# Two-tray order-picking robot

## Who needs it and why
Small online-order warehouses pick on foot and push carts. They want a cart that drives itself to the shelf, shows the order and carries the goods. A person does the picking.

## What it must do
- Carry one tote on each of two trays, 15 kg a tray.
- Drive at 1.2 m/s and work an 8-hour shift on one charge.
- From rest, empty or loaded, cross 5 mm sills and climb 4 degree ramps.
- Show the order to a standing picker, with at least 10 degrees of tilt each way, and keep the scanner within reach.

## Limits
- Within 600 x 600 mm on the floor and 1,600 mm high. Turns on the spot in a 750 mm aisle.
- Under 70 kg empty.
- Stands loaded on a 10 degree slope, facing any way.
- Takes a 200 N hand leaning on the front edge or corner of a tray.
- A 250 N slap on the stop button neither breaks it nor knocks it over.

## Safety
- Stops within 1 m from full speed on the level, for a foot, a pallet or a person lying down.
- Holds on the ramp without power, yet can be freed and pushed by hand.
- To be assessed to ISO 3691-4.

## Must fit
- Totes 495 x 345 x 275 and 425 x 313 x 186 mm.
- An 8-inch tablet, 124 x 206 x 8 mm, in a unit with a VESA 75 mount.
- A pistol-grip USB barcode scanner.

## Surroundings
- Indoors and dry, on dusty concrete.
- Serviced from outside, with the robot standing.

## Making it
- 50 a year, at a middle price.
- We are a sheet-metal and assembly shop. Tooling for any piece must pay back within a few dozen robots, and two fitters build each one with hand tools.

## Design

### Loads that the brief sets

The mass budget is 55 kg, but the robot may come nearer 60. I size on 60 kg empty and 90 kg loaded: 590 and 883 N.

- **Ramp, loaded:** 62 N of slope, 18 N of rolling drag (2%) and 14 N to gather speed at 0.15 m/s² make 94 N.
- **Hand on a tray:** 200 N x 391 mm + 150 N x 228 mm = 112 Nm at the tray's root.
- **Slap on the stop button:** 217 N level x 985 mm, less 125 N down x 107 mm, gives 200 Nm at the mast's foot.

### Turning in a 750 mm aisle

Two driven wheels on one axle turn on the spot. With that axle at the tail, 155 mm behind the middle, the front bumper would sweep a 465 mm radius, a 930 mm circle. On the middle line, both bumpers and the lower tote sweep 328 mm, a 656 mm circle. So the drive wheels stand in the middle, with casters at the corners.

In-line gearmotors would need the 218 mm between the wheel carriers, where the 165 mm wide battery lies. I use direct-drive hub motors.

### Grip at a 5 mm sill

A 63 mm caster needs a push of 0.64 times its load at a 5 mm edge. That decides the suspension.

| Option, empty robot | Result |
|---|---|
| Six wheels on a rigid frame | A high caster lifts the drive wheels |
| Drive wheel and rear caster on a free rocker | Front casters carry 53 Nm / 0.237 m = 224 N, the tyres about 216 N; needs a friction of at least 0.7 |
| The same rocker with a preload spring | Front casters 122 N, tyres about 400 N; needs at least 0.2 |

The third wins. Each rocker pivots 88 mm behind the axle. A spring 140 mm ahead of the pivot, squeezed from 48 to 37 mm at 7.8 N/mm, gives 86 N. The pair moves 24 Nm off the front casters. Polyurethane buffers end the travel at 3.2 degrees down and 4.5 up, about 5 and 7 mm at the wheel.

### What each axis needs and has

| Axis | Needs | Has |
|---|---|---|
| Drive, ramp | 94 N x 0.07 m / 2 = 3.3 Nm | 5 Nm rated, no reducer |
| Drive, 5 mm sill | 265 N x 0.37 x 0.07 m = 7 Nm, nearer 8 as the spring is squeezed | 12 Nm peak |
| Drive, top speed | 164 rpm on a 140 mm wheel | 5 Nm there is 86 W, of 150 W rated |
| Parking brake | 2.2 Nm a wheel on the ramp; at 10 degrees 153 N x 0.07 m / 2 = 5.4 Nm, less 0.6 Nm of drag | 5 Nm, spring applied |
| Wheel bearings | 442 N a wheel if both carry everything, 221 N each; a 265 N side push at the tyre adds 265 x 70 / 43 = 430 N | Two 6804, rated in kilonewtons |
| Fixed shaft in its clamp | 12 Nm | Four M6 at 3.3 kN: 0.15 x 13.3 kN x 10 mm = 20 Nm, plus a flat |
| Rocker bushes | (442 N x 61 mm + 265 N x 70 mm) / 19.5 mm = 2.3 kN, and 0.2 kN direct | About 14 MPa on a PTFE-lined bush |
| Screen tilt, slapped | 250 N x 57 mm = 14 Nm | May slip to the slot's end, where two M6 screws stop it |

### One mast, open on three sides

Posts beside a 500 mm tray would close two sides to the picker and use most of the 600 mm width. One mast leaves three sides open. It leads in travel, so screen and totes face the person who follows and the load lies behind the leading casters.

The mast is a 4 mm aluminium channel, 30 mm deep and 100 mm wide at the top, flaring 4 degrees a side toward the foot. A welded 2 mm back closes it up to the kink at 1,000 mm, which makes it over a hundred times stiffer in twist. In bending, the slap gives about 26 MPa just above the kink, where the welded back ends; it also twists the open channel there by 217 N x 109 mm = 24 Nm, and that stress has still to be worked out. Each tray lies on a tapered stainless trough. Two screw heads hook into keyholes and two hammer-head bolts clamp the row below, so a tray goes on from the front. The hook pair carries 112 Nm / 88 mm = 1.3 kN.

### Seeing a foot and a person lying down

Two lidars scan through the 25 mm slit between shell top and deck, at 378 mm. That passes over a person on the floor, so a third hangs head down in the leading face and scans at 120 mm. A safety edge stands 18 mm further out than its body. A safety controller chooses the fields by speed and direction.

Behind, the slit's lidars miss a person on the floor, and the two infrared range sensors are no safety parts. So a second safety edge wraps the tail, and the robot backs at 0.15 m/s. From there it stops in 0.15² / (2 x 1.1) = 10 mm, plus 15 mm for each 0.1 s of response. At 0.3 m/s that would be 41 mm plus 30 mm, more than the edge's 55 mm.

### Pieces for fifty robots a year

| Pieces | Material | Process and what it asks |
|---|---|---|
| Floor plate, caster seats, post feet, stays, mast foot | S235, 3 to 6 mm | Laser, bend, weld; powder coat |
| Upper and deck plates, shelf, brackets, mast, bezel | 5052, 2 to 6 mm | Laser, bend; inside radius at least the thickness |
| Body panels and their brackets | DC01, 1.5 mm | Laser, flange, corners rolled to R50 |
| Trays, arms, hook plates | 304, 1.5 to 6 mm | Laser, bend, weld; no paint for totes to chip |
| Rocker beams | 6061 | Milled; both bores in one set-up |
| Wheel rims and covers | 6061 | Turned |
| Wheel shafts, pivot shafts | C45, stainless 303 | Turned; pivot shafts ground |
| Shell top, deck | ABS, 3 mm | Vacuum formed on a plug; 3 degrees of draft |
| Screen housing, stop box, scanner holder | PA12 | Nylon powder print, no tool |

Bought: motors, brakes, encoders, bearings, casters, battery, driver, computer, safety parts, sensors, displays, scanner and totes.

### Cables that move

Each 8 mm motor cable leaves through the fixed shaft's 11 mm bore, then takes the rocker's swing in a free bow. Tablet and stop-button cables run inside the mast. The scanner's hangs outside. A guard roofs the right tyre under the terminal rail.

### Building and servicing it

1. Pivot blocks, wheels in their rockers, rear casters and springs go on the floor plate.
2. Front casters, posts and stays follow, then the loaded electronics shelf.
3. Upper plate, mast, computer, lidars and battery follow.
4. End panels go on, then the side panels; leads are landed on the rail through the open side.
5. Shell top and deck slide on from the tray side, then trays and head.

The rail's fuses and terminals are behind one plain side panel. The battery slides out at the tail. With its side panel off and that side raised, a wheel leaves sideways once its cable is unplugged and its four clamp screws are slack.

### Check against the brief

| Target | Result | Verdict |
|---|---|---|
| 600 x 600 x 1,600 mm | 506 x 560 x 1,435 | Met |
| 750 mm aisle | 656 mm circle | Met |
| Under 70 kg | 55 to 60 kg, estimated | To be weighed |
| 1.2 m/s | 164 rpm | To be tested |
| 8 hours | 768 Wh / 80 W = 9.6 h | To be tested; about 6.5 h with all the electronics at their nameplates; over 768 / 8 = 96 W it needs a larger battery, and with the pack worn to 80% already over 77 W, so at these 80 W too |
| 4 degree ramp | 3.3 of 5 Nm | To be tested |
| 5 mm sill | Drive wheels need a friction of 0.4 | To be tested on dusty floor |
| Stop in 1 m | 1.2² / (2 x 1.1) = 0.65 m, plus response | To be tested |
| Foot, pallet, person lying down | Ahead, scan at 120 mm; in reverse, safety edge at 0.15 m/s: 10 mm plus 15 mm for 0.1 s of response, of 55 mm | To be tested both ways |
| 10 degree slope | Tips at 11.4 degrees backward, totes slid back, estimated; the brakes need nearly all of their 5 Nm | Missed: brakes too weak; tyre grip facing downhill to be worked out; tipping to be tested |
| 15 kg and a 200 N hand | Arm about 43 MPa at the edge; 6 to 7 mm sag at a corner and up to 180 MPa in the foot's gussets, estimated | Open: the arm's corners may yield; to be tested |
| 250 N slap | Foot about 106 MPa; a steady 590 x 0.14 / 1.08 = 76 N would tip the empty robot | Missed: margin too thin; to be tested |
| Hold, and push by hand | 5 Nm brakes; latching release works without power | Missed: the latch is unsafe on a ramp |
| Screen tilt | 15 degrees each way | Met |
| Totes, tablet, scanner, VESA 75 | Tote floors 440 x 290 and 380 x 268 mm in 497 x 342 mm trays; tablet pocket 125 x 207 mm; 28 x 33 mm grip through a 32 x 39 mm throat; M4 holes 75 mm apart | Met |
| ISO 3691-4 | Not yet assessed | To be assessed |
| Scanner within reach | Held about 1.27 m up, beside the screen | Met |
| Serviced from outside, standing | Battery and terminals are; a wheel needs its side raised | Missed for the wheels; may that side be jacked up? The buyer decides |
| Dusty floor | Wheels sealed; electronics behind open vents | To be tested; if dust gets in, the vents need filters, which the model lacks |
| Tooling pays back | Forming plugs and drilling jigs, no dies | Not costed |
| Two fitters, hand tools | Mostly screwed; bearings, bushes and dowels are pressed in | Not shown; hand pressing to be worked out |
| Middle price | – | Not costed |

These must change:

- The slap is 250 / 76 = 3.3 times the steady push that tips the empty robot, so only its shortness lets the robot fall back. The stop button must face up, fixed to the mast, so that a slap presses down between the casters; its bracket has to be worked out.
- At 10 degrees the brakes rely on rolling drag. They must give 8 Nm, 8 / 5.4 = 1.5 times the need, and will be harder to release; whether they fit between rocker and wheel, and whether one hand can hold them off, has to be checked.
- Freed on the ramp and let go, the loaded robot rolls off. The release must spring back instead of latching, within the pusher's reach; the handle's place, the way of its two cables and the pull that holds both brakes off have to be worked out.

Of these weak spots, the first two stay open and I accept the third:

- The front casters are light on ramps, so it gathers speed gently there. It must also take ramps slowly, because a full stop downhill asks too much grip; the model has no speed limit for ramps yet, and a safe one has to be set.
- Under a corner load the arm's sharpest corners may yield locally. They need a larger radius or thicker sheet, to be sized before release.
- The lower tote has at most 122 mm of opening under the upper tray, and less under that tray's arm. Bulky goods go in the upper tote.

The model that follows has none of these changes yet. I won't release it without the new button, brakes and brake handle, stronger arm corners and a speed limit for ramps, nor before the stop in reverse and the 8-hour shift are tested and the buyer has decided on the wheels.

design.py (build123d, millimetres) builds the pieces and their assembly, and ends with product, the parts list, where each made piece names the folder of its shop programs. Its other words: bodies: what moves as one, the first standing still; joins: how the copies of a body hold; joints: a tree, each at 0 in the pose drawn; stops: copies that meet at the end of a range; couples: gears, screws, belts and cables; rolls: how it runs on the floor; springs: their two ends; cables: drawn only; order: each copy with the way it comes from, and how far; show: about six seconds of the product at work; along: threaded on before the wire is fixed; carries: the load of its use; yearly: how many are made in a year; spec: the ratings, loads, sizes and flows of such a product; drives: what moves each axis; tools: tool points with their payload. Part 1 of 4:

FILE: design.py
"""Two-tray order-picking mobile robot: a differential-drive base on two rockers, one mast, two trays and a screen head."""

from functools import cache
from math import asin, atan2, cos, degrees, hypot, radians, sin, tan

from build123d import *


# ---------------------------------------------------------------- sizes

CLEAR = {3: 3.4, 4: 4.5, 5: 5.5, 6: 6.6, 8: 9, 12: 13}  # clearance holes
TRIPOD = 6.35  # 1/4-20 UNC
PITCH = {3: 0.5, 4: 0.7, 5: 0.8, 6: 1, TRIPOD: 1.27, 8: 1.25, 10: 1.5, 12: 1.75, 22: 1.5}
SUNK = {3: 6.8, 6: 13.5}  # countersinks for ISO 10642
STANDOFF_D, CLINCH_D = {3: 4.2, 4: 7.1}, {5: 6.4, 6: 8.7}  # holes for self-clinching standoffs and nuts
PANEL_HOLE = 22.3  # IEC 60947-5-1 panel hole
GROMMET_HOLE = 16


def grid(dx, dy, x=0, y=0):
    """Four spots on a rectangle about x, y."""
    return [(x + i * dx / 2, y + j * dy / 2) for i in (1, -1) for j in (-1, 1)]


def ring(d, count, first=0):
    """Spots evenly spaced on a pitch circle."""
    return [(d / 2 * cos(a), d / 2 * sin(a)) for k in range(count) for a in [radians(first + 360 * k / count)]]


# Base shell. The robot drives mast first (+y), so that its screen and totes face the picker who follows it.
BASE, CORNER_R, SKIN_T = 450, 50, 1.5
HALF = BASE / 2
SKIRT_Z, PANEL_TOP = 28.5, 353.5
WRAP, SEAM = 54, 1  # how far an end panel reaches round the side, and the gap to the side panel
FOOT_TAB, FOOT_TAB_W = 14, 204  # flange that hooks under the floor plate
PANEL_BRACKET_X, PANEL_BRACKET_H, PANEL_BRACKET_WINDOW = 156, 184, (48, 58)
VENT_PITCH, VENT_W, VENT_H, VENT_Z, VENT_COUNT = 18.5, 9, 52, 303.5, 13
EDGE_VENT_W, EDGE_VENT_X = 5, -123
SPEAKER_Z, SPEAKER_SLOTS = 245, 3
RANGE_X, RANGE_Z, RANGE_BODY, RANGE_BEZEL = 100, 225, (22, 9), (26, 12)
LIGHT_L, LIGHT_H, LIGHT_Z, LIGHT_STUD_X = 304, 33, 331, 160
LIGHT_FLANGE, LIGHT_POCKET, LIGHT_PROUD = (332, 39, 5), (296, 14, 3), 1  # flange and pocket
LIGHT_CORNER, LIGHT_CABLE_X = 4, 140
DISPLAY_W, DISPLAY_H, DISPLAY_X, DISPLAY_Z = 152, 98, -15, 244
DISPLAY_STUDS = grid(172, 76, DISPLAY_X, DISPLAY_Z)
SIDE_SCREW_Z = (112, 192, 272)
RESET_X, RESET_Z, RESET_D = 42, 170, 8  # push button under the display
SWITCH_X, CHARGE_X, RELEASE_X, SWITCH_Z = -68, -128, 98, 160  # main switch, charge socket and brake release on the mast face
RELEASE_BARREL, RELEASE_ROD, RELEASE_GRIP, RELEASE_TRAVEL, BOWDEN_D = 56, (10, 40), (60, 14, 10), 21, 4
WINDOW, WINDOW_X, WINDOW_Z, PANE = (92, 26), 98, 225, (106, 34, 2)  # two camera windows in the mast face
CAMERA_STUDS, CAMERA_BEND_Z, CAMERA_DIP, CAMERA_AT = [(-25, -37), (25, -37)], -19, 20, 26  # from a window's middle
EDGE, EDGE_Z, EDGE_SCREW_X, EDGE_LEAD_X, EDGE_LEAD_D = (420, 55, 50), 60, 125, -60, 8  # a safety edge across each end panel and into its corners

# Shell top and deck
COVER_T, DRAFT = 3, 3
CAP_Z, CAP_H, CAP_EDGE = 354.5, 10.5, 7
DECK_Z, DECK_H, DECK_EDGE = 390, 43, 10
DECK_SCREWS = grid(88, 268, 0, -34)
DECK_POSTS, SPACER_L = grid(200, 180, 0, 45), 60
DECK_PLATE, DECK_PLATE_Y, PLATE_T = (400, 365), -17.5, 5
LIMITER_D = 10  # rings that take the posts' clamping force past the shell top

# Chassis
FLOOR, FLOOR_T = 442, 6
FLOOR_Z = SKIRT_Z + SKIN_T
FLOOR_TOP = FLOOR_Z + FLOOR_T
CASTER_XY, CASTER_H, CASTER_D, TRAIL, CASTER_WELL = 165, 86, 63, 16, 120
REAR_CASTER_Y = -170  # under the trays' load, as far back as the casters can swivel inside the vent panel
CASTER_STEM, CASTER_AXLE_Z = (12, 25), CASTER_D / 2 - CASTER_H
SEAT_T, SEAT_W, SEAT_WEB, SEAT_FOOT, SEAT_TIP, SEAT_CORNER = 4, 72, -66, -100, 57, 24
SEAT_SCREWS = [(-87, -24), (-87, 24)]
POST, POST_Y, UPPER_Z, UPPER_T = 20, 150, 296, 6
POST_X, POST_Z = HALF - 2 * SKIN_T - POST / 2, CASTER_H + SEAT_T
POST_L, UPPER_TOP = UPPER_Z - POST_Z, UPPER_Z + UPPER_T
POST_THREAD, POST_CORE = 13, 16
POST_DOWEL, POST_DOWEL_X = (3, 10), -6.5
POST_FOOT_W, POST_FOOT_TIP, POST_FOOT_WEB, POST_FOOT_TOE, POST_FOOT_SCREWS = 30, -12, 46, 78, [(-7.5, 67), (7.5, 67)]  # forward from a rear post
POST_FOOT_T, POST_FOOT_X = 5, POST_X + (POST - POST_FOOT_W) / 2
UPPER = (446, 432)
STAY_T, STAY_X, STAY_W, STAY_L, STAY_Y = 3, 51, 31, 110, 155
STAY_BOLT_X, STAY_BOLT_Y = 34, (-42, 0, 42)
HARNESS_Y, HARNESS_D = 197, 16
SADDLE_LIFT, PLATE_SADDLE_Y, MAST_SADDLE_Z = 17, 70, 1190  # wire saddles

# Hub drive, along its axle with z outward from the wheel's middle
TRACK, WHEEL_D, TYRE_W = 370, 140, 40
AXLE_Z = WHEEL_D / 2
RIM_D, RIM_BORE, RIM_HALF, RIM_STEP_D, RIM_STEP_W = 120, 106, 18, 102, 2
RIM_THREAD, RIM_CORE = 7.5, 9.5
COVER_SCREWS = ring(113, 6, 30)
STACK, STATOR_D, AIR_GAP, TEETH, POLES = 20, 94, 0.6, 24, 20
BEARING_BORE, BEARING_D, BEARING_W = 20, 32, 7  # bearing 6804
BEARING_SEAT = BEARING_D - 0.02  # N7: the outer ring turns
SEAL_D, SEAL_W, HUB_D, HUB_H = 28, 4, 44, 15
HUB_FLATS, HUB_FLAT_Z = 38, 7.5  # they turn the brake disc
WEB_T, SPIGOT_D, SPIGOT_H, SPIGOT_BORE = 4, RIM_BORE - 0.05, 5.6, 96
GROOVE_D, GROOVE_W, GROOVE_Z, O_CORD = 102.9, 2.6, -2.8, 2  # for O-ring 102 x 2
SHAFT_END, SHAFT_BORE, COLLAR_D, STATOR_SEAT, STATOR_FLAT = -77, 11, 26, 23, 10.5
CLAMP_SEAT, JOURNAL = BEARING_BORE - 0.03, BEARING_BORE - 0.01  # the inner rings stand still and slip on
STATOR_FIT, SHAFT_FLAT, SHOULDER_Z = STATOR_SEAT - 0.06, STATOR_FLAT - 0.03, RIM_HALF - 0.1  # room for retaining compound, and end float
SEAL_OD = SEAL_D + 0.2
CLAMP_FLAT, LEAD_HOLE, LEAD_Z, MOTOR_CABLE_D = 8.5, 10, -9, 8
BORE_DEPTH = LEAD_Z + LEAD_HOLE / 2 - SHAFT_END
ENCODER_SCREWS, HALL_R, HALL_STEP = [(-17, 0), (17, 0)], 45.3, 60  # a Hall sensor in every fourth slot mouth
BRAKE_D, BRAKE_BORE, BRAKE_W, BRAKE_SCREWS = 84, 50, 22, [(-30, 0), (30, 0)]
BRAKE_THREAD, DISC_D, DISC_T, DISC_Z = 12, 76, 5, 15
LEVER_R, LEVER_W, LEVER_T, LEVER_Z, LEVER_BORE, CABLE_STOP_X = 60, 10, 3, 8, 78, 30  # the brake's hand release
LEVER_SWING = round(degrees(asin(RELEASE_TRAVEL / LEVER_R)), 1)

# Suspension. On each side a rocker carries the drive wheel ahead of its pivot and the rear caster behind it; the front casters are on the frame.
# So the drive wheels take their share of any payload. A spring on each rocker's nose moves weight from the casters to them, for grip at a sill and on an uneven floor.
SWING_Y, SWING_D, SWING_FLOAT = -88, 16, 0.1
SWING_FIT, SWING_THREAD, SWING_CORE, SWING_CHAMFER = SWING_D - 0.05, 14, 18, 0.8
BUSH_D, BUSH_L, BUSH_FLANGE_D, BUSH_FLANGE_T = 18, 12, 24, 1
CARRIAGE_X, CARRIAGE_W, CARRIAGE_BELLY, CARRIAGE_ENDS, CARRIAGE_STEP = 124, 30, -18, (-117, 38), (-46, -36)
SADDLE_Z, CARRIAGE_TOP = CLAMP_FLAT - 1, CASTER_H - AXLE_Z
BLOCK, BLOCK_SCREWS, BLOCK_DOWEL, BLOCK_THREAD, BLOCK_CORE = (20, 32, 50), [(0, -10), (0, 10)], (6, 16), 16, 20
BLOCK_REACH = CARRIAGE_W / 2 + BUSH_FLANGE_T + SWING_FLOAT + BLOCK[0] / 2  # from the carriage's middle to either block's
SWING_L = 2 * BLOCK_REACH + BLOCK[0]
CASTER_ARM_T, CASTER_ARM_END, CASTER_ARM_R, CASTER_ARM_BAND = 8, -50, 20, 31
CASTER_ARM_SCREWS, CASTER_ARM_THREAD, CASTER_ARM_CORE = grid(16, 49, 0, -82.5), 15, 19
CLAMP_SCREWS, CAP_T, CAP_ENDS, CAP_EYE_Y, CAP_EYE_D = grid(16, 32), 10, (-24, 72), 52.5, 14
ROD_Y, ROD_D, ROD_L, ROD_NUT_H = 52, 10, 115, 5
BUFFER_D, BUFFER_BORE, BUMP_STOP_L, DROOP_STOP_L, BUMP_GAP = 22, 0.97 * ROD_D, 25, 29, 12
SPRING_WIRE, SPRING_D, SPRING_COILS, SPRING_FREE = 2.8, 30, 4, 48  # preload spring
SPRING_Z, SPRING_L = AXLE_Z + CLAMP_FLAT + CAP_T, BUMP_GAP + BUMP_STOP_L  # the buffer nut is run down until the spring has this length
SPRING_WASHER = (11, 34, 3)  # ISO 7094 M10, the spring's upper seat
BUMP_Z, DROOP_Z = SPRING_Z + BUMP_GAP, FLOOR_TOP + ROD_NUT_H + DROOP_STOP_L


def swing_to(z, face):
    """The rocker's angle at which a face of the clamp cap, so far above the axle, meets a buffer at height z."""
    reach, rise = ROD_Y - SWING_Y + BUFFER_D / 2, z - AXLE_Z
    return round(degrees(atan2(rise, reach) - asin(face / hypot(reach, rise))), 1)


BUMP, DROOP = swing_to(BUMP_Z, CLAMP_FLAT + CAP_T), swing_to(DROOP_Z, CLAMP_FLAT)

# Supply and electronics
BATTERY, BATTERY_Y, BATTERY_SOCKET_Z = (165, 190, 160), -87, 137
RUNNER, RUNNER_X, RUNNER_SCREW_Y = (20, 180, 10), 50, 70
BATTERY_Z = FLOOR_TOP + RUNNER[2]
BATTERY_PAD, PAD_GAP = (120, 25, 5), 3.5  # foam, squeezed 30%
STRAP_T, STRAP_W, STRAP_Y, STRAP_SCREW_X, STRAP_END = 2, 25, (-150, -28), 97, 106
STRAP_SPAN, STRAP_H = BATTERY[0] / 2 + 1, RUNNER[2] + BATTERY[2] + 1  # the battery slides freely through them
GATE, GATE_T, GATE_SCREWS = (124, 25, 42), 2, [(-53, -15), (53, -15)]  # two angles shut the battery in
GATE_Y, BACK_GATE_Y = BATTERY_Y - BATTERY[1] / 2 - PAD_GAP, BATTERY_Y + BATTERY[1] / 2
SHELF_T, SHELF_W, SHELF_FRONT, SHELF_REAR, SHELF_LIP, SHELF_SPACER_L = 2, 236, -134, 98, 14, 180
SHELF_Z, SHELF_SPOTS = FLOOR_TOP + SHELF_SPACER_L, [(s * 98, y) for y in (-120, 46) for s in (1, -1)]
# The rail faces the plain side panel. Every terminal screw is reached from there, and the wires have 30 mm or more of room at both ends of each housing.
RAIL_Z, RAIL_L, RAIL_W, RAIL_H, RAIL_SCREWS, RAIL_LIP = 231, 190, 35, 7.5, [(0, -70), (0, 70)], 28  # top-hat rail, EN 60715 35 x 7.5
GUARD_L, GUARD_Z, GUARD_TOP, GUARD_END, GUARD_WINDOW, GUARD_WINDOW_Z = 206, 152, 250, 220, (186, 28), 178  # the wheel guard lies behind the rail and roofs the right wheel
RAIL_PLANE = Plane((SHELF_W / 2 + SHELF_T, 0, RAIL_Z), x_dir=(0, 0, -1), z_dir=(1, 0, 0))
FUSE, CONTACTOR, CONVERTER, CONTROLLER = (18, 80, 44, 62, 1), (36, 84, 46, 64, 2), (35, 90, 44, 55, 2), (68, 90, 70, 90, 8)  # width, depth, shoulder, height, terminals a row
CHARGE_FUSE_Y, FUSE_Y, CONTACTOR_Y, CONVERTER_Y, CONTROLLER_Y = -79, -60.5, -33, 3, 55
END_CLAMP, END_CLAMP_HOOK = (5.2, 48.5, 35), 10  # one at each end of the row of housings
END_CLAMP_Y = (CHARGE_FUSE_Y - (FUSE[0] + END_CLAMP[0]) / 2, CONTROLLER_Y + (CONTROLLER[0] + END_CLAMP[0]) / 2)
WIRE_ENTRY, WIRE_DEPTH = 12, 8  # below a housing's shoulder, and into its end face
BOARD_T, BOARD_LIFT = 1.6, 10
POWER_BOARD, POWER_AT, POWER_HOLES, DRIVE_FUSE = (130, 85), (47, -60), grid(120, 75), (-36, 0)
CONTROL_BOARD, CONTROL_AT, CONTROL_HOLES = (85, 85), (-68, -60), grid(75, 75)
DRIVER, DRIVER_AT, DRIVER_HOLES, DRIVER_Z = (150, 84, 31), (0, 43), grid(164, 60), SHELF_Z + 8
COMPUTER, COMPUTER_AT, COMPUTER_HOLES = (150, 110, 46), (0, 15), grid(164, 70)
WLAN, WLAN_AT, WLAN_HOLES = (44, 70, 20), (160, -146), [(0, -42), (0, 42)]
PORT_Z = 12
DRIVER_PORTS = {name: (x, side * DRIVER[1] / 2, width) for name, x, side, width in [
    ("supply", 50, -1, 22), ("safety", 20, -1, 18), ("logic", -2, -1, 10), ("speed", -24, -1, 18), ("can", -50, -1, 14),
    ("right motor", 56, 1, 28), ("left motor", -56, 1, 28), ("right brake", 32, 1, 10), ("left brake", -32, 1, 10)]}
COMPUTER_PORTS = {name: (x, side * COMPUTER[1] / 2, 14) for name, x, side in [
    ("display", -60, -1), ("serial", -40, -1), ("audio", -20, -1), ("rear lidar", 10, -1), ("supply", 40, -1), ("wlan", 60, -1),
    ("low camera", -60, 1), ("low lidar", -36, 1), ("high camera", 40, 1), ("front lidar", 60, 1)]}
WLAN_PORT = (-12, WLAN[1] / 2, 12)
POWER_SOCKETS = {"battery": (-46, -26), "drive": (-46, 26), "converter": (-12, -36), "computer": (-12, 34), "control": (46, -36), "tablet": (44, 34)}
CONTROL_SOCKETS = {"supply": (-24, -36), "left range": (-9, -36), "right range": (6, -36), "fan": (22, -36), "can": (-20, 36), "battery": (-6, 36),
                   "light": (20, 36), "status": (37, -14), "serial": (37, 10)}
LIDAR_AT, LIDAR_BODY, LIDAR_HEAD_D, LIDAR_H, LIDAR_HOLES = [(0, -168), (170, 168)], (60, 60, 48), 50, 86, grid(40, 40)  # behind, and ahead beside the mast
LIDAR_SOCKETS = [(-12, 28), (12, 28)]  # M12, for supply with field outputs and field select, and for Ethernet
LEVEL_SCREWS, LEVEL_PAD, LIDAR_PLATE_T = [(0, -39), (-25, 40), (25, 40)], 4, 3
# A third lidar hangs head down in the mast face, ahead of mast and panel, and scans 120 mm above the floor.
LOW_LIDAR_Y, LOW_LIDAR_Z, LIDAR_GAP = 232, 189, 2
LIDAR_BRACKET_L, LIDAR_BRACKET_H, LIDAR_BRACKET_Z, LIDAR_BRACKET_SCREW_Y, LEVEL_SLOT = 94, 30, 18, (-35, 35), 9
LIDAR_BRACKET_PLAY = 0.3  # to each stay, for both coats and the bends
LIDAR_BRACKET_X = STAY_X - STAY_T - LIDAR_BRACKET_PLAY
FAN, FAN_T, GUARD_T, FAN_X, FAN_HOLES, FAN_HOLE_D = 80, 25, 2, 78, grid(71.5, 71.5), 4.4  # 80 mm fan, plain holes on a 71.5 square
SPEAKER, SPEAKER_HOLES = 50, grid(41, 41)
FAN_BRACKET_Y, BRACKET_T, FAN_BRACKET_SCREWS = -217, 2, [(-52, 16), (20, 16)]

# Mast
MAST_Y, MAST_DEPTH, MAST_T, MAST_BEND = 176, 30, 4, 4
MAST_FOOT_Z, MAST_KINK_Z, MAST_TOP = 316, 1000, 1328
MAST_W, MAST_FLARE = 100, 4  # width above the kink, and the angle of each side below it
MAST_COVER_T = 2
KINK_GAP, RIB_T, RIB_NOTCH = 2.5, 4, (44, 10)  # a rib is welded into the flanges' relief at the kink
SPINE_T, SPINE_Z = 4, 440  # a strip between the columns of keyholes backs the web against the hooks' pull
SLOT_X, SLOT_W, SLOT_L, KEYHOLE_D = 15, 7, 21, 11
TRAY_Z, HOOK_Z, ROW_PITCH, LOCK_BOLT_Z = (563, 962), -2, 74, -72
SPARE_SLOT_Z, PIN_HOLE_Z = (643, 737, 822, 1034), 699
BACK_ROWS, COVER_ROWS, COVER_INSET = (700,), (1090, 1224), 20
GROMMET_Z = 1252
FOOT_T, FOOT, FOOT_Y, UPRIGHT, GUSSET_X, GUSSET = 6, (170, 112), 156, (160, 122), 58, (19, 8, 114)
FOOT_TOP = UPPER_TOP + FOOT_T
MAST_SCREWS = [(x, z) for x in (-70, 70) for z in (328, 398, 418)]  # close to the flanges

# Trays and totes
TRAY, TRAY_Y, TRAY_T, TRAY_LIP, TRAY_CORNER = (500, 345), -52.5, 1.5, 26, 45
ARM_T, ARM_W, ARM_DEPTH, ARM_TAPER = 2, 84, 55, 6  # a trough that the tray closes to a box
ARM_L = 400  # it bears up the front lip, under which it runs out to 14 mm, the least that the brake folds
ARM_FLANGE, ARM_ROOT, ARM_STUDS = 20, 60, [(x, y) for x in (53, -53) for y in range(-78, -ARM_L, -104)]
HOOK_T, HOOK_W, HOOK_TOP, HOOK_BOTTOM, HOOK_FORK, HOOK_PLAY = 6, 90, 9, -90, -65, 0.3
LOWER_TOTE, LOWER_TOTE_AT = (440, 290, 275), (-8, -50)  # floor sizes and height
UPPER_TOTE, UPPER_TOTE_AT = (380, 268, 186), (-12, -58)
TOTE_DRAFT, TOTE_WALL, TOTE_RIM = 3.5, 1.8, 11

# Head: x across, y up the screen, z out of its face
HEAD_AT, HEAD_TILT, TILT_RANGE = (0, 25, 1240), 30, 15
SCREEN, BEZEL_T, HOUSING_T, HOUSING_WALL = (170, 225), 3, 15, 3
GLASS, GLASS_Y = (110, 184), 120
TABLET, TABLET_Y = (124, 206, 8), 117
TABLET_PAD, TABLET_GAP = (8, 200, 2), 1.4  # foam, squeezed 30%
USB_X, SCANNER_USB_X, USB_NOTCH = 20, -48, 16  # the tablet's two USB-C sockets, in its lower edge
USB_SOCKET, USB_PLUG, USB_BOOT = (8.34, 2.56, 6.2), (12, 6.5, 26), (6, 14)  # USB Type-C receptacle, and the plug's grip and boot
USB_TIGHT = 0.04
BEZEL_SCREWS = [(x, y) for x in (-75, 75) for y in (14, SCREEN[1] / 2, SCREEN[1] - 14)]
VESA = grid(75, 75, 0, 100)  # VESA MIS-D 75, M4
BACK_Z = -BEZEL_T - HOUSING_T
CROSS_T, CROSS_BEND, CROSS_Y, CROSS_LEFT = 4, 4, (33, 110), -138
EAR_X, EAR_Y, EAR_Z = 52, (114, 168), -63
PIVOT_Y, PIVOT_Z, LOCK_R = 128, -45, 24
YOKE_Z, YOKE_SCREWS = (1270, 1325), grid(48, 30, 0, 1297.5)
STOP_BOX, STOP_WALL, STOP_BOX_X, STOP_X, STOP_TRAVEL = (66, 77, 51), 4, -105, -109, 4
STOP_Y = sum(CROSS_Y) / 2
STOP_SCREWS = grid(54, 65, STOP_BOX_X, STOP_Y)
STOP_CABLE_Z = -30  # grommet in the box's inner wall
HOLDER_SCREWS, HOLDER_T = [(71, 44), (71, 64)], 8
SCANNER_AT, GRIP_LEAN, GRIP_L = (133, 91, 1273), 30, 88  # where the grip leaves the scanner's head
HOLDER, THROAT, FLARE, TRIGGER_SLOT = (56, 80, 20), (32, 39), 6.5, 17

HEAD = Plane(HEAD_AT, x_dir=(1, 0, 0), z_dir=(0, -cos(radians(HEAD_TILT)), sin(radians(HEAD_TILT))))
FACE = Plane.XZ  # a panel's or the mast's outer face: x across, y up, z outward
UP, DOWN = (0, 0, 1), (0, 0, -1)
BOTTOM = (Align.CENTER, Align.CENTER, Align.MIN)
TOP = (Align.CENTER, Align.CENTER, Align.MAX)


def mast_half(z):
    """Half the mast's width at height z."""
    return MAST_W / 2 + max(MAST_KINK_Z - z, 0) * tan(radians(MAST_FLARE))


BACK_SPOTS, COVER_SPOTS = ([(s * round(mast_half(z) - COVER_INSET), z) for z in rows for s in (-1, 1)] for rows in (BACK_ROWS, COVER_ROWS))
SLOT_Z = [z + dz for z in TRAY_Z for dz in (HOOK_Z, HOOK_Z - ROW_PITCH)] + list(SPARE_SLOT_Z)
PIVOT = HEAD.from_local_coords((0, PIVOT_Y, PIVOT_Z))
LOCK = HEAD.from_local_coords((0, PIVOT_Y + LOCK_R, PIVOT_Z))
CHEEK_X = EAR_X - CROSS_T - 0.3

# ---------------------------------------------------------------- features


def level(z):
    return Plane.XY.offset(z)


def rounded(plane, w, h, r=0, at=(0, 0)):
    """Sketch of a rectangle with round corners."""
    with BuildSketch(plane) as sketch:
        with Locations(at):
            RectangleRounded(w, h, r) if r else Rectangle(w, h)
    return sketch.sketch


def discs(plane, spots, d):
    with BuildSketch(plane) as sketch:
        with Locations(*spots):
            Circle(d / 2)
    return sketch.sketch


def slots(plane, spots, length, width, rotation=0):
    with BuildSketch(plane) as sketch:
        with Locations(*spots):
            SlotOverall(length, width, rotation)
    return sketch.sketch


def outline(plane, points):
    """Sketch of a polygon; a third number rounds that corner."""
    with BuildSketch(plane) as sketch:
        with BuildLine():
            Polyline(*[p[:2] for p in points], close=True)
        make_face()
        for x, y, r in (p for p in points if len(p) == 3):
            fillet(sketch.vertices().sort_by_distance((x, y, 0))[0], r)
    return sketch.sketch


def bent(plane, points, t, r):
    """Section of sheet t thick with inside radius r. The points run along one face, and the metal lies to their left."""
    path = [Vector(*p) for p in points]
    ways = [(b - a).normalized() for a, b in zip(path, path[1:])]
    near, far = [], []
    for p, a, b in zip(path, [ways[0], *ways], [*ways, ways[-1]]):
        q = p + Vector(-a.Y - b.Y, a.X + b.X) * (t / (1 + a.dot(b)))
        turn = a.cross(b).Z
        radii = [(), ()] if abs(turn) < 1e-9 else [(r + t,), (r,)] if turn > 0 else [(r,), (r + t,)]
        near.append((p.X, p.Y, *radii[0]))
        far.append((q.X, q.Y, *radii[1]))
    return outline(plane, near + far[::-1])


def add_up(sketch, amount, way=UP):
    extrude(sketch, amount, dir=way)


def cut(sketch, amount, way=UP):
    extrude(sketch, amount, dir=way, mode=Mode.SUBTRACT)


def drill(plane, spots, d, depth):
    """Holes that go depth into the plane. A tapped hole is drawn at its major diameter."""
    cut(discs(plane, spots, d), depth, -plane.z_dir)


def blind_thread(plane, spots, m, thread, core):
    """Tapped holes with the tap drill running on beyond the thread."""
    drill(plane, spots, m, thread)
    drill(plane, spots, m - PITCH[m], core)


def countersink(plane, spots, m):
    depth = (SUNK[m] - CLEAR[m]) / 2
    with Locations(*[plane.location * Pos(x, y) for x, y in spots]):
        Cone(CLEAR[m] / 2, SUNK[m] / 2, depth, align=TOP, mode=Mode.SUBTRACT)


def turned(points):
    """Revolves a half section of (diameter, z) points about z."""
    revolve(outline(Plane.XZ, [(d / 2, *rest) for d, *rest in points]), Axis.Z)


def block(size, at=(0, 0, 0), mode=Mode.ADD):
    """A box that stands on at."""
    with Locations(at):
        Box(*size, align=BOTTOM, mode=mode)


def hexagon(af, z0, z1):
    with BuildSketch(level(z0)) as sketch:
        RegularPolygon(af / 2, 6, major_radius=False)
    add_up(sketch.sketch, z1 - z0)


def moved(spots, by):
    return [(x + by[0], y + by[1]) for x, y in spots]


# ---------------------------------------------------------------- chassis

CORNERS = [(s * CASTER_XY, y) for s in (1, -1) for y in (REAR_CASTER_Y, CASTER_XY)]
POSTS = grid(2 * POST_X, 2 * POST_Y)
FRONT_CORNERS, REAR_CORNERS = CORNERS[1::2], CORNERS[::2]
RODS = [(s * CARRIAGE_X, ROD_Y) for s in (1, -1)]
BLOCKS = [(s * (CARRIAGE_X + reach), SWING_Y) for s in (1, -1) for reach in (-BLOCK_REACH, BLOCK_REACH)]
POST_FEET = [(s * POST_FOOT_X, -POST_Y) for s in (1, -1)]
SEAT_SPOTS = [spot for foot, (x, y) in zip(POST_FEET, FRONT_CORNERS) for spot in moved(POST_FOOT_SCREWS, foot) + [(x + (u if x > 0 else -u), y + v) for u, v in SEAT_SCREWS]]
FOOT_POSTS, FOOT_DOWELS = ([(s * (POST_X - POST_FOOT_X - dx), 0) for s in (-1, 1)] for dx in (0, POST_DOWEL_X))  # one for each hand
SEAT_POSTS = [(POST_X - CASTER_XY, s * (CASTER_XY - POST_Y)) for s in (-1, 1)]  # one for each hand
BLOCK_SPOTS = [spot for at in BLOCKS for spot in moved(BLOCK_SCREWS, at)]
STRAP_SPOTS = [(s * STRAP_SCREW_X, y) for y in STRAP_Y for s in (1, -1)]
RUNNER_SPOTS = grid(2 * RUNNER_X, 2 * RUNNER_SCREW_Y, 0, BATTERY_Y)
GATE_SPOTS = moved(GATE_SCREWS, (0, GATE_Y)) + [(x, BACK_GATE_Y - y) for x, y in GATE_SCREWS]
FOOT_SPOTS = [(s * STAY_BOLT_X, STAY_Y + y) for s in (1, -1) for y in STAY_BOLT_Y]
STAY_SPOTS = [(s * STAY_BOLT_X, STAY_Y + y) for s in (1, -1) for y in STAY_BOLT_Y[::2]]
LEVEL_SPOTS = moved(LEVEL_SCREWS, LIDAR_AT[0]) + moved([(-x, -y) for x, y in LEVEL_SCREWS], LIDAR_AT[1])
FAN_BRACKET_SPOTS = moved(FAN_BRACKET_SCREWS, (0, FAN_BRACKET_Y))
UPPER_M4 = LEVEL_SPOTS + FAN_BRACKET_SPOTS + moved(COMPUTER_HOLES, COMPUTER_AT) + moved(WLAN_HOLES, WLAN_AT)


def make_floor_plate():
    """A cross. The casters swing in its corners, and each wheel stands in a notch with its brake."""
    edge, well, notch = FLOOR / 2, CASTER_XY - CASTER_WELL / 2, CARRIAGE_X + CARRIAGE_W / 2 - 2
    quarter = [(notch, WHEEL_D / 2, 8), (edge, WHEEL_D / 2, 5), (edge, well, 5), (well, well, CASTER_WELL / 2), (well, edge, 5)]
    half = quarter + [(-x, y, r) for x, y, r in quarter[::-1]]
    with BuildPart() as plate:
        add_up(outline(Plane.XY, half + [(-x, -y, r) for x, y, r in half]), FLOOR_T)
        top = level(FLOOR_T)
        drill(top, RODS, ROD_D, FLOOR_T)
        drill(top, STAY_SPOTS, CLEAR[8], FLOOR_T)
        drill(top, BLOCKS, BLOCK_DOWEL[0] + 0.1, FLOOR_T)
        drill(top, BLOCK_SPOTS, CLEAR[6], FLOOR_T)
        drill(top, SEAT_SPOTS + RUNNER_SPOTS + SHELF_SPOTS, 6, FLOOR_T)
        drill(top, GATE_SPOTS + STRAP_SPOTS, 5, FLOOR_T)
    return plate.part


def make_caster_seat():
    """A Z that lifts a front caster's head above the floor plate; the origin is on the swivel axis."""
    foot_z = FLOOR_TOP - CASTER_H
    with BuildPart() as seat:
        path = [(SEAT_FOOT, foot_z), (SEAT_WEB + SEAT_T, foot_z), (SEAT_WEB + SEAT_T, 0), (SEAT_TIP, 0)]
        extrude(bent(Plane.XZ, path, SEAT_T, SEAT_T), SEAT_W / 2, both=True)
        fillet(seat.edges().filter_by(Axis.Z).group_by(Axis.X)[-1], SEAT_CORNER)
        drill(level(SEAT_T), [(0, 0)], CLEAR[CASTER_STEM[0]], SEAT_T)
        drill(level(SEAT_T), SEAT_POSTS, CLEAR[5], SEAT_T)
        drill(level(SEAT_T), moved(SEAT_POSTS, (POST_DOWEL_X, 0)), POST_DOWEL[0] + 0.1, SEAT_T)
        drill(level(foot_z + SEAT_T), SEAT_SCREWS, CLEAR[6], SEAT_T)
    return seat.part


def make_post_foot():
    """A Z that stands a rear post clear of the caster, which swings and rocks beside it."""
    t, foot_z = POST_FOOT_T, FLOOR_TOP - POST_Z + POST_FOOT_T
    with BuildPart() as foot:
        path = [(POST_FOOT_TIP, 0), (POST_FOOT_WEB, 0), (POST_FOOT_WEB, foot_z), (POST_FOOT_TOE, foot_z)]
        extrude(bent(Plane.YZ, path, t, t), POST_FOOT_W / 2, both=True)
        drill(level(t), FOOT_POSTS, CLEAR[5], t)
        drill(level(t), FOOT_DOWELS, POST_DOWEL[0] + 0.1, t)
        drill(level(foot_z + t), POST_FOOT_SCREWS, CLEAR[6], t)
    return foot.part


def make_frame_post():
    with BuildPart() as post:
        block((POST, POST, POST_L))
        blind_thread(level(POST_L), [(0, 0)], 5, POST_THREAD, POST_CORE)
        blind_thread(Plane(origin=(0, 0, 0), z_dir=DOWN), [(0, 0)], 5, POST_THREAD, POST_CORE)
        cut(discs(Plane.XY, [(POST_DOWEL_X, 0)], POST_DOWEL[0]), POST_DOWEL[1] - SEAT_T + 2)
        drill(Plane.YZ.offset(POST / 2), [(0, z - POST_Z) for z in SIDE_SCREW_Z], 4, POST)
    return post.part


def make_mast_stay():
    """A channel that carries the mast's moment from the upper plate down to the floor plate. The low lidar is levelled in the slots of its web."""
    height = UPPER_Z - FLOOR_TOP
    with BuildPart() as stay:
        extrude(bent(Plane.XZ, [(STAY_W, height), (0, height), (0, 0), (STAY_W, 0)], STAY_T, STAY_T), STAY_L / 2, both=True)
        x = STAY_X - STAY_BOLT_X
        drill(level(height), [(x, y) for y in STAY_BOLT_Y], CLEAR[8], STAY_T)
        drill(level(STAY_T), [(x, y) for y in STAY_BOLT_Y[::2]], CLEAR[8], STAY_T)
        cut(slots(Plane.YZ, [(y, LOW_LIDAR_Z + LIDAR_BRACKET_Z - FLOOR_TOP) for y in LIDAR_BRACKET_SCREW_Y], LEVEL_SLOT, CLEAR[5], 90), STAY_T, (1, 0, 0))
    return stay.part


def make_upper_plate():
    with BuildPart() as plate:
        add_up(rounded(Plane.XY, *UPPER, CORNER_R - 4), UPPER_T)
        cut(rounded(Plane.XY, FAN + 12, 66, 5, (FAN_X, -UPPER[1] / 2)), UPPER_T)  # fan
        cut(rounded(Plane.XY, 46, DISPLAY_W + 48, 5, (-UPPER[0] / 2, -DISPLAY_X)), UPPER_T)  # status display
        cut(rounded(Plane.XY, 150, 50, 10, (0, -85)), UPPER_T)  # cables to the computer and lidar
        cut(rounded(Plane.XY, 56, 220, 10, (-148, -20)), UPPER_T)  # cables to the light bar and the low camera
        cut(rounded(Plane.XY, 76, 203, 10, (162, 11.5)), UPPER_T)  # wiring room over the rail, and cables to the lidars and the high camera
        top = level(UPPER_T)
        drill(top, [(0, HARNESS_Y)], HARNESS_D, UPPER_T)
        drill(top, FOOT_SPOTS, CLEAR[8], UPPER_T)
        drill(top, POSTS, CLEAR[5], UPPER_T)
        drill(top, DECK_POSTS, 6, UPPER_T)
        drill(top, UPPER_M4, 4, UPPER_T)
    return plate.part


def make_deck_plate():
    with BuildPart() as plate:
        add_up(rounded(Plane.XY, *DECK_PLATE, 35, (0, DECK_PLATE_Y)), PLATE_T)
        for w, h, at in [(164, 118, (0, 24)), (164, 84, (0, -110)), (66, 320, (149, DECK_PLATE_Y)), (66, 320, (-149, DECK_PLATE_Y))]:
            cut(rounded(Plane.XY, w, h, 15, at), PLATE_T)
        drill(level(PLATE_T), DECK_POSTS, CLEAR[6], PLATE_T)
        countersink(level(PLATE_T), DECK_POSTS, 6)
        drill(level(PLATE_T), DECK_SCREWS, 4, PLATE_T)
    return plate.part


# ---------------------------------------------------------------- hub drive

SHAFT_FLAT_END = CARRIAGE_X + CARRIAGE_W / 2 - TRACK / 2
RIM_FACES = [level(RIM_HALF), Plane(origin=(0, 0, -RIM_HALF), x_dir=(1, 0, 0), z_dir=DOWN)]


def make_wheel_shaft():
    """Fixed and hollow; flats key it to the clamp and to the stator."""
    clamp, seat, tip = CLAMP_SEAT, JOURNAL, RIM_HALF + BEARING_W
    with BuildPart() as shaft:
        turned([(0, SHAFT_END), (clamp - 1.6, SHAFT_END), (clamp, SHAFT_END + 0.8), (clamp, SHAFT_FLAT_END - 1), (seat, SHAFT_FLAT_END), (seat, -RIM_HALF),
                (STATOR_FIT, -RIM_HALF), (STATOR_FIT, 1 - RIM_HALF), (COLLAR_D, 1 - RIM_HALF), (COLLAR_D, 0), (STATOR_FIT, 0),
                (STATOR_FIT, SHOULDER_Z - 0.3), (STATOR_FIT - 0.6, SHOULDER_Z), (seat, SHOULDER_Z), (seat, tip - 0.5), (seat - 1, tip), (0, tip)])
        drill(Plane(origin=(0, 0, SHAFT_END), z_dir=DOWN), [(0, 0)], SHAFT_BORE, BORE_DEPTH)
        drill(Plane.XZ.offset(-COLLAR_D / 2).reverse(), [(0, -LEAD_Z)], LEAD_HOLE, COLLAR_D / 2)
        block((20, 4, SHAFT_FLAT_END - SHAFT_END), (0, CLAMP_FLAT + 2, SHAFT_END), Mode.SUBTRACT)
        block((20, 4, RIM_HALF), (0, SHAFT_FLAT + 2, 0), Mode.SUBTRACT)
    return shaft.part


def make_wheel_rim():
    h, step = RIM_HALF, -STACK / 2
    with BuildPart() as rim:
        turned([(RIM_BORE + 1, -h), (RIM_D - 1, -h), (RIM_D, 0.5 - h), (RIM_D, h - 0.5), (RIM_D - 1, h), (RIM_BORE + 1, h), (RIM_BORE, h - 1),
                (RIM_BORE, step), (RIM_STEP_D, step), (RIM_STEP_D, step - RIM_STEP_W), (RIM_BORE, step - RIM_STEP_W), (RIM_BORE, 1 - h)])
        for plane in RIM_FACES:
            blind_thread(plane, COVER_SCREWS, 3, RIM_THREAD, RIM_CORE)
    return rim.part


def make_wheel_cover():
    """Bearing housing and side of the wheel; z = 0 bears on the rim."""
    spigot, low, high = SPIGOT_D, GROOVE_Z - GROOVE_W / 2, GROOVE_Z + GROOVE_W / 2
    with BuildPart() as cover:
        turned([(SPIGOT_BORE, -SPIGOT_H), (spigot - 0.8, -SPIGOT_H), (spigot, 0.4 - SPIGOT_H), (spigot, low), (GROOVE_D, low), (GROOVE_D, high), (spigot, high),
                (spigot, 0), (RIM_D, 0), (RIM_D, WEB_T - 0.5), (RIM_D - 1, WEB_T), (HUB_D, WEB_T), (HUB_D, HUB_H - 1), (HUB_D - 2, HUB_H),
                (SEAL_D + 1, HUB_H), (SEAL_D, HUB_H - 0.5), (SEAL_D, BEARING_W), (BEARING_SEAT, BEARING_W), (BEARING_SEAT, 0.5), (BEARING_SEAT + 1, 0), (SPIGOT_BORE, 0)])
        drill(level(WEB_T), COVER_SCREWS, CLEAR[3], WEB_T)
        for s in (1, -1):
            block((6, HUB_D, HUB_H), (s * (HUB_FLATS / 2 + 3), 0, HUB_FLAT_Z), Mode.SUBTRACT)
    return cover.part


def make_stator():
    """Laminated and wound, on a hub with a flat in its bore; three Hall sensors face the magnets from its slot mouths."""
    with BuildPart() as stator:
        turned([(STATOR_SEAT, 0.5), (STATOR_SEAT + 1, 0), (54, 0), (54, -STACK / 2), (62, -STACK / 2), (62, STACK / 2), (STATOR_SEAT, STACK / 2)])
        block((10, 1.5, STACK / 2), (0, STATOR_FLAT + 0.75, 0))
        with PolarLocations(37.5, TEETH):
            Box(14, 7.4, STACK + 9)
        with PolarLocations(STATOR_D / 2 - 1.6, TEETH):
            Box(2.8, 9.6, STACK)
        with Locations((0, 0, STACK / 2)):
            with PolarLocations(HALL_R, 3, 180 / TEETH, 3 * HALL_STEP):
                Box(2, 3, 4, align=TOP)
        drill(level(STACK / 2), ring(42, 2, 90), 7, STACK / 2)
        drill(level(STACK / 2), ENCODER_SCREWS, 3, 8)
    return stator.part


def make_rotor():
    """A steel ring lined with magnets."""
    bore = STATOR_D + 2 * AIR_GAP
    with BuildPart() as rotor:
        add(sleeve(bore, RIM_BORE - 0.1, STACK, -STACK / 2, 0.3))
        with PolarLocations(bore / 2, POLES):
            Box(5, 2, STACK, mode=Mode.SUBTRACT)
    return rotor.part


def make_encoder():
    """Board with the read head."""
    with BuildPart() as encoder:
        add_up(discs(Plane.XY, [(0, 0)], 56), 1.6)
        drill(level(1.6), [(0, 0)], STATOR_SEAT + 1, 1.6)
        drill(level(1.6), ENCODER_SCREWS, CLEAR[3], 1.6)
        drill(level(1.6), [(0, 21)], 7, 1.6)
        block((9, 7, 3.4), (0, -21, 1.6))
    return encoder.part


def sleeve(bore, d, height, z=0, edge=0):
    with BuildPart() as part:
        turned([(bore, z), (d, z), (d, z + height), (bore, z + height)])
        if edge:
            chamfer(part.edges().filter_by(GeomType.CIRCLE), edge)
    return part.part


def make_tyre():
    h, bore = TYRE_W / 2, RIM_D + 0.1
    grooves = [p for z in (-8, 8) for p in [(WHEEL_D, z - 1), (WHEEL_D - 4, z - 1), (WHEEL_D - 4, z + 1), (WHEEL_D, z + 1)]]
    with BuildPart() as tyre:
        turned([(bore, -h), (WHEEL_D, -h, 5), *grooves, (WHEEL_D, h, 5), (bore, h)])
    return tyre.part


def make_o_ring():
    with BuildPart() as seal:
        Torus((102 + O_CORD) / 2, O_CORD / 2)
    return seal.part


def make_hub_plug():
    with BuildPart() as plug:
        turned([(0, SEAL_W - 1.5), (SEAL_D - 4, SEAL_W - 1.5), (SEAL_D - 4, 0), (SEAL_OD, 0), (SEAL_OD, SEAL_W), (0, SEAL_W)])
    return plug.part


def make_brake_body():
    """Coil, springs, armature and counter plate, with a cable stop for either hand; z = 0 bears on the carriage."""
    low, high, room = DISC_Z - 0.1, DISC_Z + DISC_T + 0.1, DISC_D + 2
    middle = LEVER_Z + LEVER_T / 2
    with BuildPart() as body:
        turned([(BRAKE_BORE, 0), (BRAKE_D, 0, 1), (BRAKE_D, BRAKE_W, 1), (BRAKE_BORE, BRAKE_W), (BRAKE_BORE, high), (room, high), (room, low), (BRAKE_BORE, low)])
        for s in (1, -1):
            block((4, LEVER_R - 15, 10), (s * (CABLE_STOP_X + 2), (LEVER_R + 25) / 2, middle - 5))
        extrude(discs(Plane.YZ, [(LEVER_R, middle)], BOWDEN_D + 0.2), BRAKE_D / 2, both=True, mode=Mode.SUBTRACT)
        add(sleeve(LEVER_BORE - 0.1, BRAKE_D + 1, LEVER_T + 0.2, LEVER_Z - 0.1), mode=Mode.SUBTRACT)
        cut(discs(Plane.XY, BRAKE_SCREWS, 5), BRAKE_THREAD)
    return body.part


def make_brake_lever():
    """The brake's hand release: turned either way, this ring rolls balls up ramps and draws the armature off the disc. The brake's springs turn it back."""
    with BuildPart() as lever:
        add_up(discs(Plane.XY, [(0, 0)], BRAKE_D), LEVER_T)
        add_up(slots(Plane.XY, [(0, LEVER_R / 2)], LEVER_R + LEVER_W, LEVER_W, 90), LEVER_T)
        drill(level(LEVER_T), [(0, 0)], LEVER_BORE, LEVER_T)
        drill(level(LEVER_T), [(0, LEVER_R)], 4, LEVER_T)
    return lever.part


def make_brake_disc():
    """Floats on the flats of the wheel's inner hub."""
    with BuildPart() as disc:
        add_up(discs(Plane.XY, [(0, 0)], DISC_D), DISC_T)
        with BuildSketch() as eye:
            Circle(HUB_D / 2 + 0.1)
            Rectangle(HUB_FLATS + 0.1, DISC_D, mode=Mode.INTERSECT)
        cut(eye.sketch, DISC_T)
        chamfer(disc.faces().sort_by(Axis.Z)[-1].inner_wires()[0].edges(), 0.5)
    return disc.part


# ---------------------------------------------------------------- suspension and casters


def carriage_side(plane):
    (tail, nose), (high, low) = CARRIAGE_ENDS, CARRIAGE_STEP
    return outline(plane, [(tail, CARRIAGE_BELLY, 14), (nose, CARRIAGE_BELLY, 3), (nose, SADDLE_Z, 3), (low, SADDLE_Z, 10), (high, CARRIAGE_TOP, 10), (tail, CARRIAGE_TOP, 3)])

def make_carriage():
    """The rocker's beam, for either side. The wheel's shaft lies along x through the origin; the low back opens its bore for the clamp cap, and the high back takes the caster arm."""
    side = Plane.YZ.offset(CARRIAGE_W / 2)
    with BuildPart() as carriage:
        extrude(carriage_side(Plane.YZ), CARRIAGE_W / 2, both=True)
        drill(side, [(0, 0)], BEARING_BORE, CARRIAGE_W)
        drill(side, [(SWING_Y, 0)], BUSH_D, CARRIAGE_W)
        chamfer([e for e in carriage.edges().filter_by(GeomType.CIRCLE) if abs(e.radius - BUSH_D / 2) < 0.01], 0.5)
        drill(side, BRAKE_SCREWS, CLEAR[5], CARRIAGE_W)
        drill(level(SADDLE_Z), CLAMP_SCREWS, 6, SADDLE_Z - CARRIAGE_BELLY)
        blind_thread(level(CARRIAGE_TOP), CASTER_ARM_SCREWS, 6, CASTER_ARM_THREAD, CASTER_ARM_CORE)
    return carriage.part


def make_caster_arm():
    """Reaches from the carriage's back out to the rear caster, whose stem is the origin; on the left it lies upside down."""
    x, r, band, end = CARRIAGE_X - CASTER_XY, CASTER_ARM_R, CASTER_ARM_BAND, CASTER_ARM_END - REAR_CASTER_Y
    inner, outer = x - CARRIAGE_W / 2, x + CARRIAGE_W / 2
    with BuildPart() as arm:
        add_up(outline(Plane.XY, [(outer, end, 3), (inner, end, 3), (inner, -band - inner, 20), (r - band, -r, 15), (r, -r, 18), (r, band - r, 15), (outer, band - outer, 10)]), CASTER_ARM_T)
        drill(level(CASTER_ARM_T), [(0, 0)], CLEAR[CASTER_STEM[0]], CASTER_ARM_T)
        drill(level(CASTER_ARM_T), CASTER_ARM_SPOTS, CLEAR[6], CASTER_ARM_T)
    return arm.part


CASTER_ARM_SPOTS = moved(CASTER_ARM_SCREWS, (CARRIAGE_X - CASTER_XY, -REAR_CASTER_Y))


def make_clamp_cap():
    """Presses on the shaft's flat. Its nose rings the rod between the two buffers, and is the spring's lower seat."""
    tail, nose = CAP_ENDS
    with BuildPart() as cap:
        add_up(rounded(Plane.XY, CARRIAGE_W, nose - tail, 3, (0, (nose + tail) / 2)), CAP_T)
        drill(level(CAP_T), [(0, CAP_EYE_Y)], CAP_EYE_D, CAP_T)
        drill(level(CAP_T), CLAMP_SCREWS, CLEAR[6], CAP_T)
    return cap.part


def make_preload_spring():
    """Presses the rocker's nose, and so the drive wheel, down. The bump stop guides it from inside."""
    with BuildPart() as spring:
        add_up(discs(Plane.XY, [(0, 0)], SPRING_D), SPRING_L)
        drill(level(SPRING_L), [(0, 0)], SPRING_D - 2 * SPRING_WIRE, SPRING_L)
    return spring.part


def make_pivot_shaft():
    """Lies in a block on each side of the carriage. Either end takes a puller screw."""
    with BuildPart() as shaft:
        add_up(discs(Plane.XY, [(0, 0)], SWING_FIT), SWING_L)
        chamfer(shaft.edges().filter_by(GeomType.CIRCLE), SWING_CHAMFER)
        for plane in (level(SWING_L), Plane(origin=(0, 0, 0), z_dir=DOWN)):
            blind_thread(plane, [(0, 0)], 6, SWING_THREAD, SWING_CORE)
    return shaft.part


def make_pivot_block():
    """Screwed on from under the floor plate; the four dowels keep the wheels parallel."""
    width, _, high = BLOCK
    with BuildPart() as bearer:
        block(BLOCK)
        drill(Plane.YZ.offset(width / 2), [(0, AXLE_Z - FLOOR_TOP)], SWING_D, width)
        chamfer(bearer.edges().filter_by(GeomType.CIRCLE).sort_by(Axis.X)[-1], 0.5)
        blind_thread(Plane(origin=(0, 0, 0), x_dir=(1, 0, 0), z_dir=DOWN), BLOCK_SCREWS, 6, BLOCK_THREAD, BLOCK_CORE)
        drill(level(high), [(0, 0)], 6, high - AXLE_Z + FLOOR_TOP)
        cut(discs(Plane.XY, [(0, 0)], BLOCK_DOWEL[0]), BLOCK_DOWEL[1] - FLOOR_T + 2)
    return bearer.part


def make_pivot_bush():
    end, seat = BUSH_FLANGE_T - BUSH_L, BUSH_D + 0.06
    with BuildPart() as bush:
        turned([(SWING_D, end), (seat - 0.6, end), (seat, end + 0.6), (seat, 0), (BUSH_FLANGE_D, 0), (BUSH_FLANGE_D, BUSH_FLANGE_T), (SWING_D + 1, BUSH_FLANGE_T), (SWING_D, 0.5)])
    return bush.part


def hat(plane, span, end, height, t):
    """Section of a top hat that is span wide each way inside."""
    return bent(plane, [(-end, 0), (-span, 0), (-span, height), (span, height), (span, 0), (end, 0)], t, t)


def make_caster_plate():
    """Stem, spanner collar, ball race and kingpin."""
    m, length = CASTER_STEM
    with BuildPart() as plate:
        turned([(0, length), (m - 2, length), (m, length - 1), (m, -3), (42, -3, 2), (42, -9, 2), (12, -9), (12, -16.1), (20, -16.1), (20, -18), (0, -18)])
        hexagon(24, -3, 0)
    return plate.part


def make_caster_fork():
    with BuildPart() as fork:
        turned([(12.1, -9), (42, -9, 2), (42, -16), (12.1, -16)])
        leg = [(-15, -14), (14, -14), (TRAIL + 9, CASTER_AXLE_Z - 9, 7), (TRAIL - 13, CASTER_AXLE_Z - 9, 7)]
        extrude(outline(Plane.YZ, leg), 21.5, both=True)
        block((38, 80, 60), (0, 0, -76), Mode.SUBTRACT)
        drill(level(-9), [(0, 0)], 12.1, 8)
        extrude(discs(Plane.YZ, [(TRAIL, CASTER_AXLE_Z)], 8), 24, both=True)
    return fork.part


def make_caster_wheel():
    """Twin wheels on one sleeve."""
    half = [(18, 18.9), (18, 16), (48, 16), (48, 18), (CASTER_D, 18, 3), (CASTER_D, 1, 3), (18, 1)]
    with BuildPart() as wheel:
        turned([(8.1, 18.9), *half, *[(d, -z, *r) for d, z, *r in half[::-1]], (8.1, -18.9)])
    return wheel.part


# ---------------------------------------------------------------- supply and electronics


def lip(plane, at, length, height, t, r, middle=0):
    """A flange that rises from the edge of a sheet. In plane, the sheet lies left of at and above 0."""
    extrude(bent(plane.offset(middle), [(at - r - t - 2, 0), (at, 0), (at, height)], t, r), length / 2, both=True)


SIDES = [Plane(origin=(0, 0, 0), x_dir=(x, y, 0), z_dir=(y, -x, 0)) for x, y in [(1, 0), (0, 1), (-1, 0), (0, -1)]]


def make_battery_runner():
    """The battery slides on two of these, and out at the vent face."""
    spots = [(0, -RUNNER_SCREW_Y), (0, RUNNER_SCREW_Y)]
    with BuildPart() as runner:
        block(RUNNER)
        drill(level(RUNNER[2]), spots, CLEAR[6], RUNNER[2])
        countersink(level(RUNNER[2]), spots, 6)
    return runner.part


def make_battery_gate():
    width, foot, height = GATE
    with BuildPart() as gate:
        extrude(bent(Plane.YZ, [(-foot, 0), (0, 0), (0, height)], GATE_T, GATE_T), width / 2, both=True)
        drill(level(GATE_T), GATE_SCREWS, CLEAR[5], GATE_T)
    return gate.part


def foam(size):
    with BuildPart() as strip:
        block(size)
    return strip.part


def make_battery_strap():
    with BuildPart() as strap:
        extrude(hat(Plane.XZ, STRAP_SPAN, STRAP_END, STRAP_H, STRAP_T), STRAP_W / 2, both=True)
        drill(level(STRAP_T), [(-STRAP_SCREW_X, 0), (STRAP_SCREW_X, 0)], CLEAR[5], STRAP_T)
    return strap.part


def make_battery():
    with BuildPart() as battery:
        block(BATTERY)
        fillet(battery.edges(), 5)
        block((62, 12, 18), (0, -BATTERY[1] / 2 - 6, BATTERY_SOCKET_Z - 9))  # keyed socket: CAN, minus, plus and charge
        block((56, 6, 12), (0, -BATTERY[1] / 2 - 9, BATTERY_SOCKET_Z - 6), Mode.SUBTRACT)
        add_up(bent(level(70), [(-46, -BATTERY[1] / 2), (-46, -BATTERY[1] / 2 - 32), (46, -BATTERY[1] / 2 - 32), (46, -BATTERY[1] / 2)], 6, 6), 16)  # pull handle
    return battery.part


def make_rail():
    with BuildPart() as rail:
        w = RAIL_W / 2
        path = [(-w, RAIL_H - 1), (-13.5, RAIL_H - 1), (-13.5, 0), (13.5, 0), (13.5, RAIL_H - 1), (w, RAIL_H - 1)]
        extrude(bent(Plane.XZ, path, 1, 0.8), RAIL_L / 2, both=True)
        drill(level(1), RAIL_SCREWS, CLEAR[5], 1)
    return rail.part


def terminals(width, depth, shoulder, height, count):
    """The screws of a rail housing's upper row of terminals, then of the lower."""
    return [(s * (depth / 2 - WIRE_DEPTH), (k - (count - 1) / 2) * width / count) for s in (-1, 1) for k in range(count)]


def module(width, depth, shoulder, height, count):
    """A housing that clips on the rail. Wires go into its end faces, and are clamped by screws in its shoulders."""
    half = [(RAIL_W / 2 + 0.1, 0), (RAIL_W / 2 + 0.1, -1.05), (RAIL_W / 2 - 0.6, -1.05), (RAIL_W / 2 + 0.3, -4.5), (RAIL_W / 2 + 1.6, -4.5), (RAIL_W / 2 + 1.6, 8),
            (RAIL_W / 2 + 3, 8), (RAIL_W / 2 + 3, 0), (depth / 2, 0), (depth / 2, shoulder), (22.5, shoulder), (22.5, height)]
    screws = terminals(width, depth, shoulder, height, count)
    with BuildPart() as housing:
        extrude(outline(Plane.XZ, half + [(-x, z) for x, z in half[::-1]]), width / 2, both=True)
        drill(level(shoulder), screws, 6, 6)
        for x in (depth / 2, WIRE_DEPTH - depth / 2):
            drill(Plane.YZ.offset(x), [(y, shoulder - WIRE_ENTRY) for _, y in screws[:count]], 6, WIRE_DEPTH)
    return housing.part


def make_end_clamp():
    """Snaps on the rail and keeps the housings from sliding along it. The steel claws that bite the rail are not drawn"""
    (width, depth, height), w = END_CLAMP, RAIL_W / 2
    hook = [(w, END_CLAMP_HOOK), (w, -1), (w - 0.6, -1), (w + 0.3, -4.5), (w + 1.6, -4.5), (w + 1.6, END_CLAMP_HOOK)]
    half = [(w - 1, 0), (w - 1, END_CLAMP_HOOK), *hook, (w + 3, END_CLAMP_HOOK), (w + 3, 0), (depth / 2, 0), (depth / 2, height, 3)]
    with BuildPart() as clamp:
        extrude(outline(Plane.XZ, half + [(-x, *rest) for x, *rest in half[::-1]]), width / 2, both=True)
    return clamp.part


RAIL_SPOTS = [(y, RAIL_Z) for _, y in RAIL_SCREWS]


def make_shelf():
    """The lip on the right carries the rail. The rear lip is turned down, and the motor cables pass over it with their plugs."""
    t, side = SHELF_T, SHELF_W / 2
    front, back, root = SHELF_FRONT + 2 * t, SHELF_REAR - 2 * t, side - 2 * t
    with BuildPart() as shelf:
        path = [(SHELF_FRONT, SHELF_LIP), (SHELF_FRONT, 0), (front + t, 0)]
        add_up(bent(Plane.YZ.offset(-side), path, t, t), side + root - 2 * t, (1, 0, 0))
        add_up(outline(Plane.XY, [(-side, front), (root, front), (root, back), (-side, back)]), t)
        add_up(bent(Plane.YZ.offset(-side), [(back - t, 0), (SHELF_REAR - t, 0), (SHELF_REAR - t, t - SHELF_LIP)], t, t), side + root - 2 * t, (1, 0, 0))
        lip(FACE, side, 2 * (back - 2 * t), RAIL_LIP, t, t)
        drill(level(t), SHELF_SPOTS, CLEAR[6], t)
        drill(level(t), BOARD_SPOTS, STANDOFF_D[3], t)
        drill(level(t), moved(DRIVER_HOLES, DRIVER_AT), STANDOFF_D[4], t)
        drill(Plane.YZ.offset(side), moved(RAIL_SPOTS, (0, -SHELF_Z)), CLINCH_D[5], t)
    return shelf.part


def make_wheel_guard():
    """Keeps the tyre and its dirt from the wires of the lower terminals, which leave by its window; x = 0 bears on the shelf's lip."""
    t = SHELF_T
    with BuildPart() as guard:
        extrude(bent(FACE, [(0, GUARD_TOP), (0, GUARD_Z), (GUARD_END - SHELF_W / 2, GUARD_Z)], t, t), GUARD_L / 2, both=True)
        fillet(guard.edges().filter_by(Axis.X).group_by(Axis.Z)[-1] + guard.edges().filter_by(Axis.Z).group_by(Axis.X)[-1], 5)
        cut(rounded(Plane.YZ, *GUARD_WINDOW, 5, (0, GUARD_WINDOW_Z)), t, (1, 0, 0))
        drill(Plane.YZ.offset(t), RAIL_SPOTS, CLEAR[5], t)
    return guard.part


BOARD_SPOTS = moved(POWER_HOLES, POWER_AT) + moved(CONTROL_HOLES, CONTROL_AT)
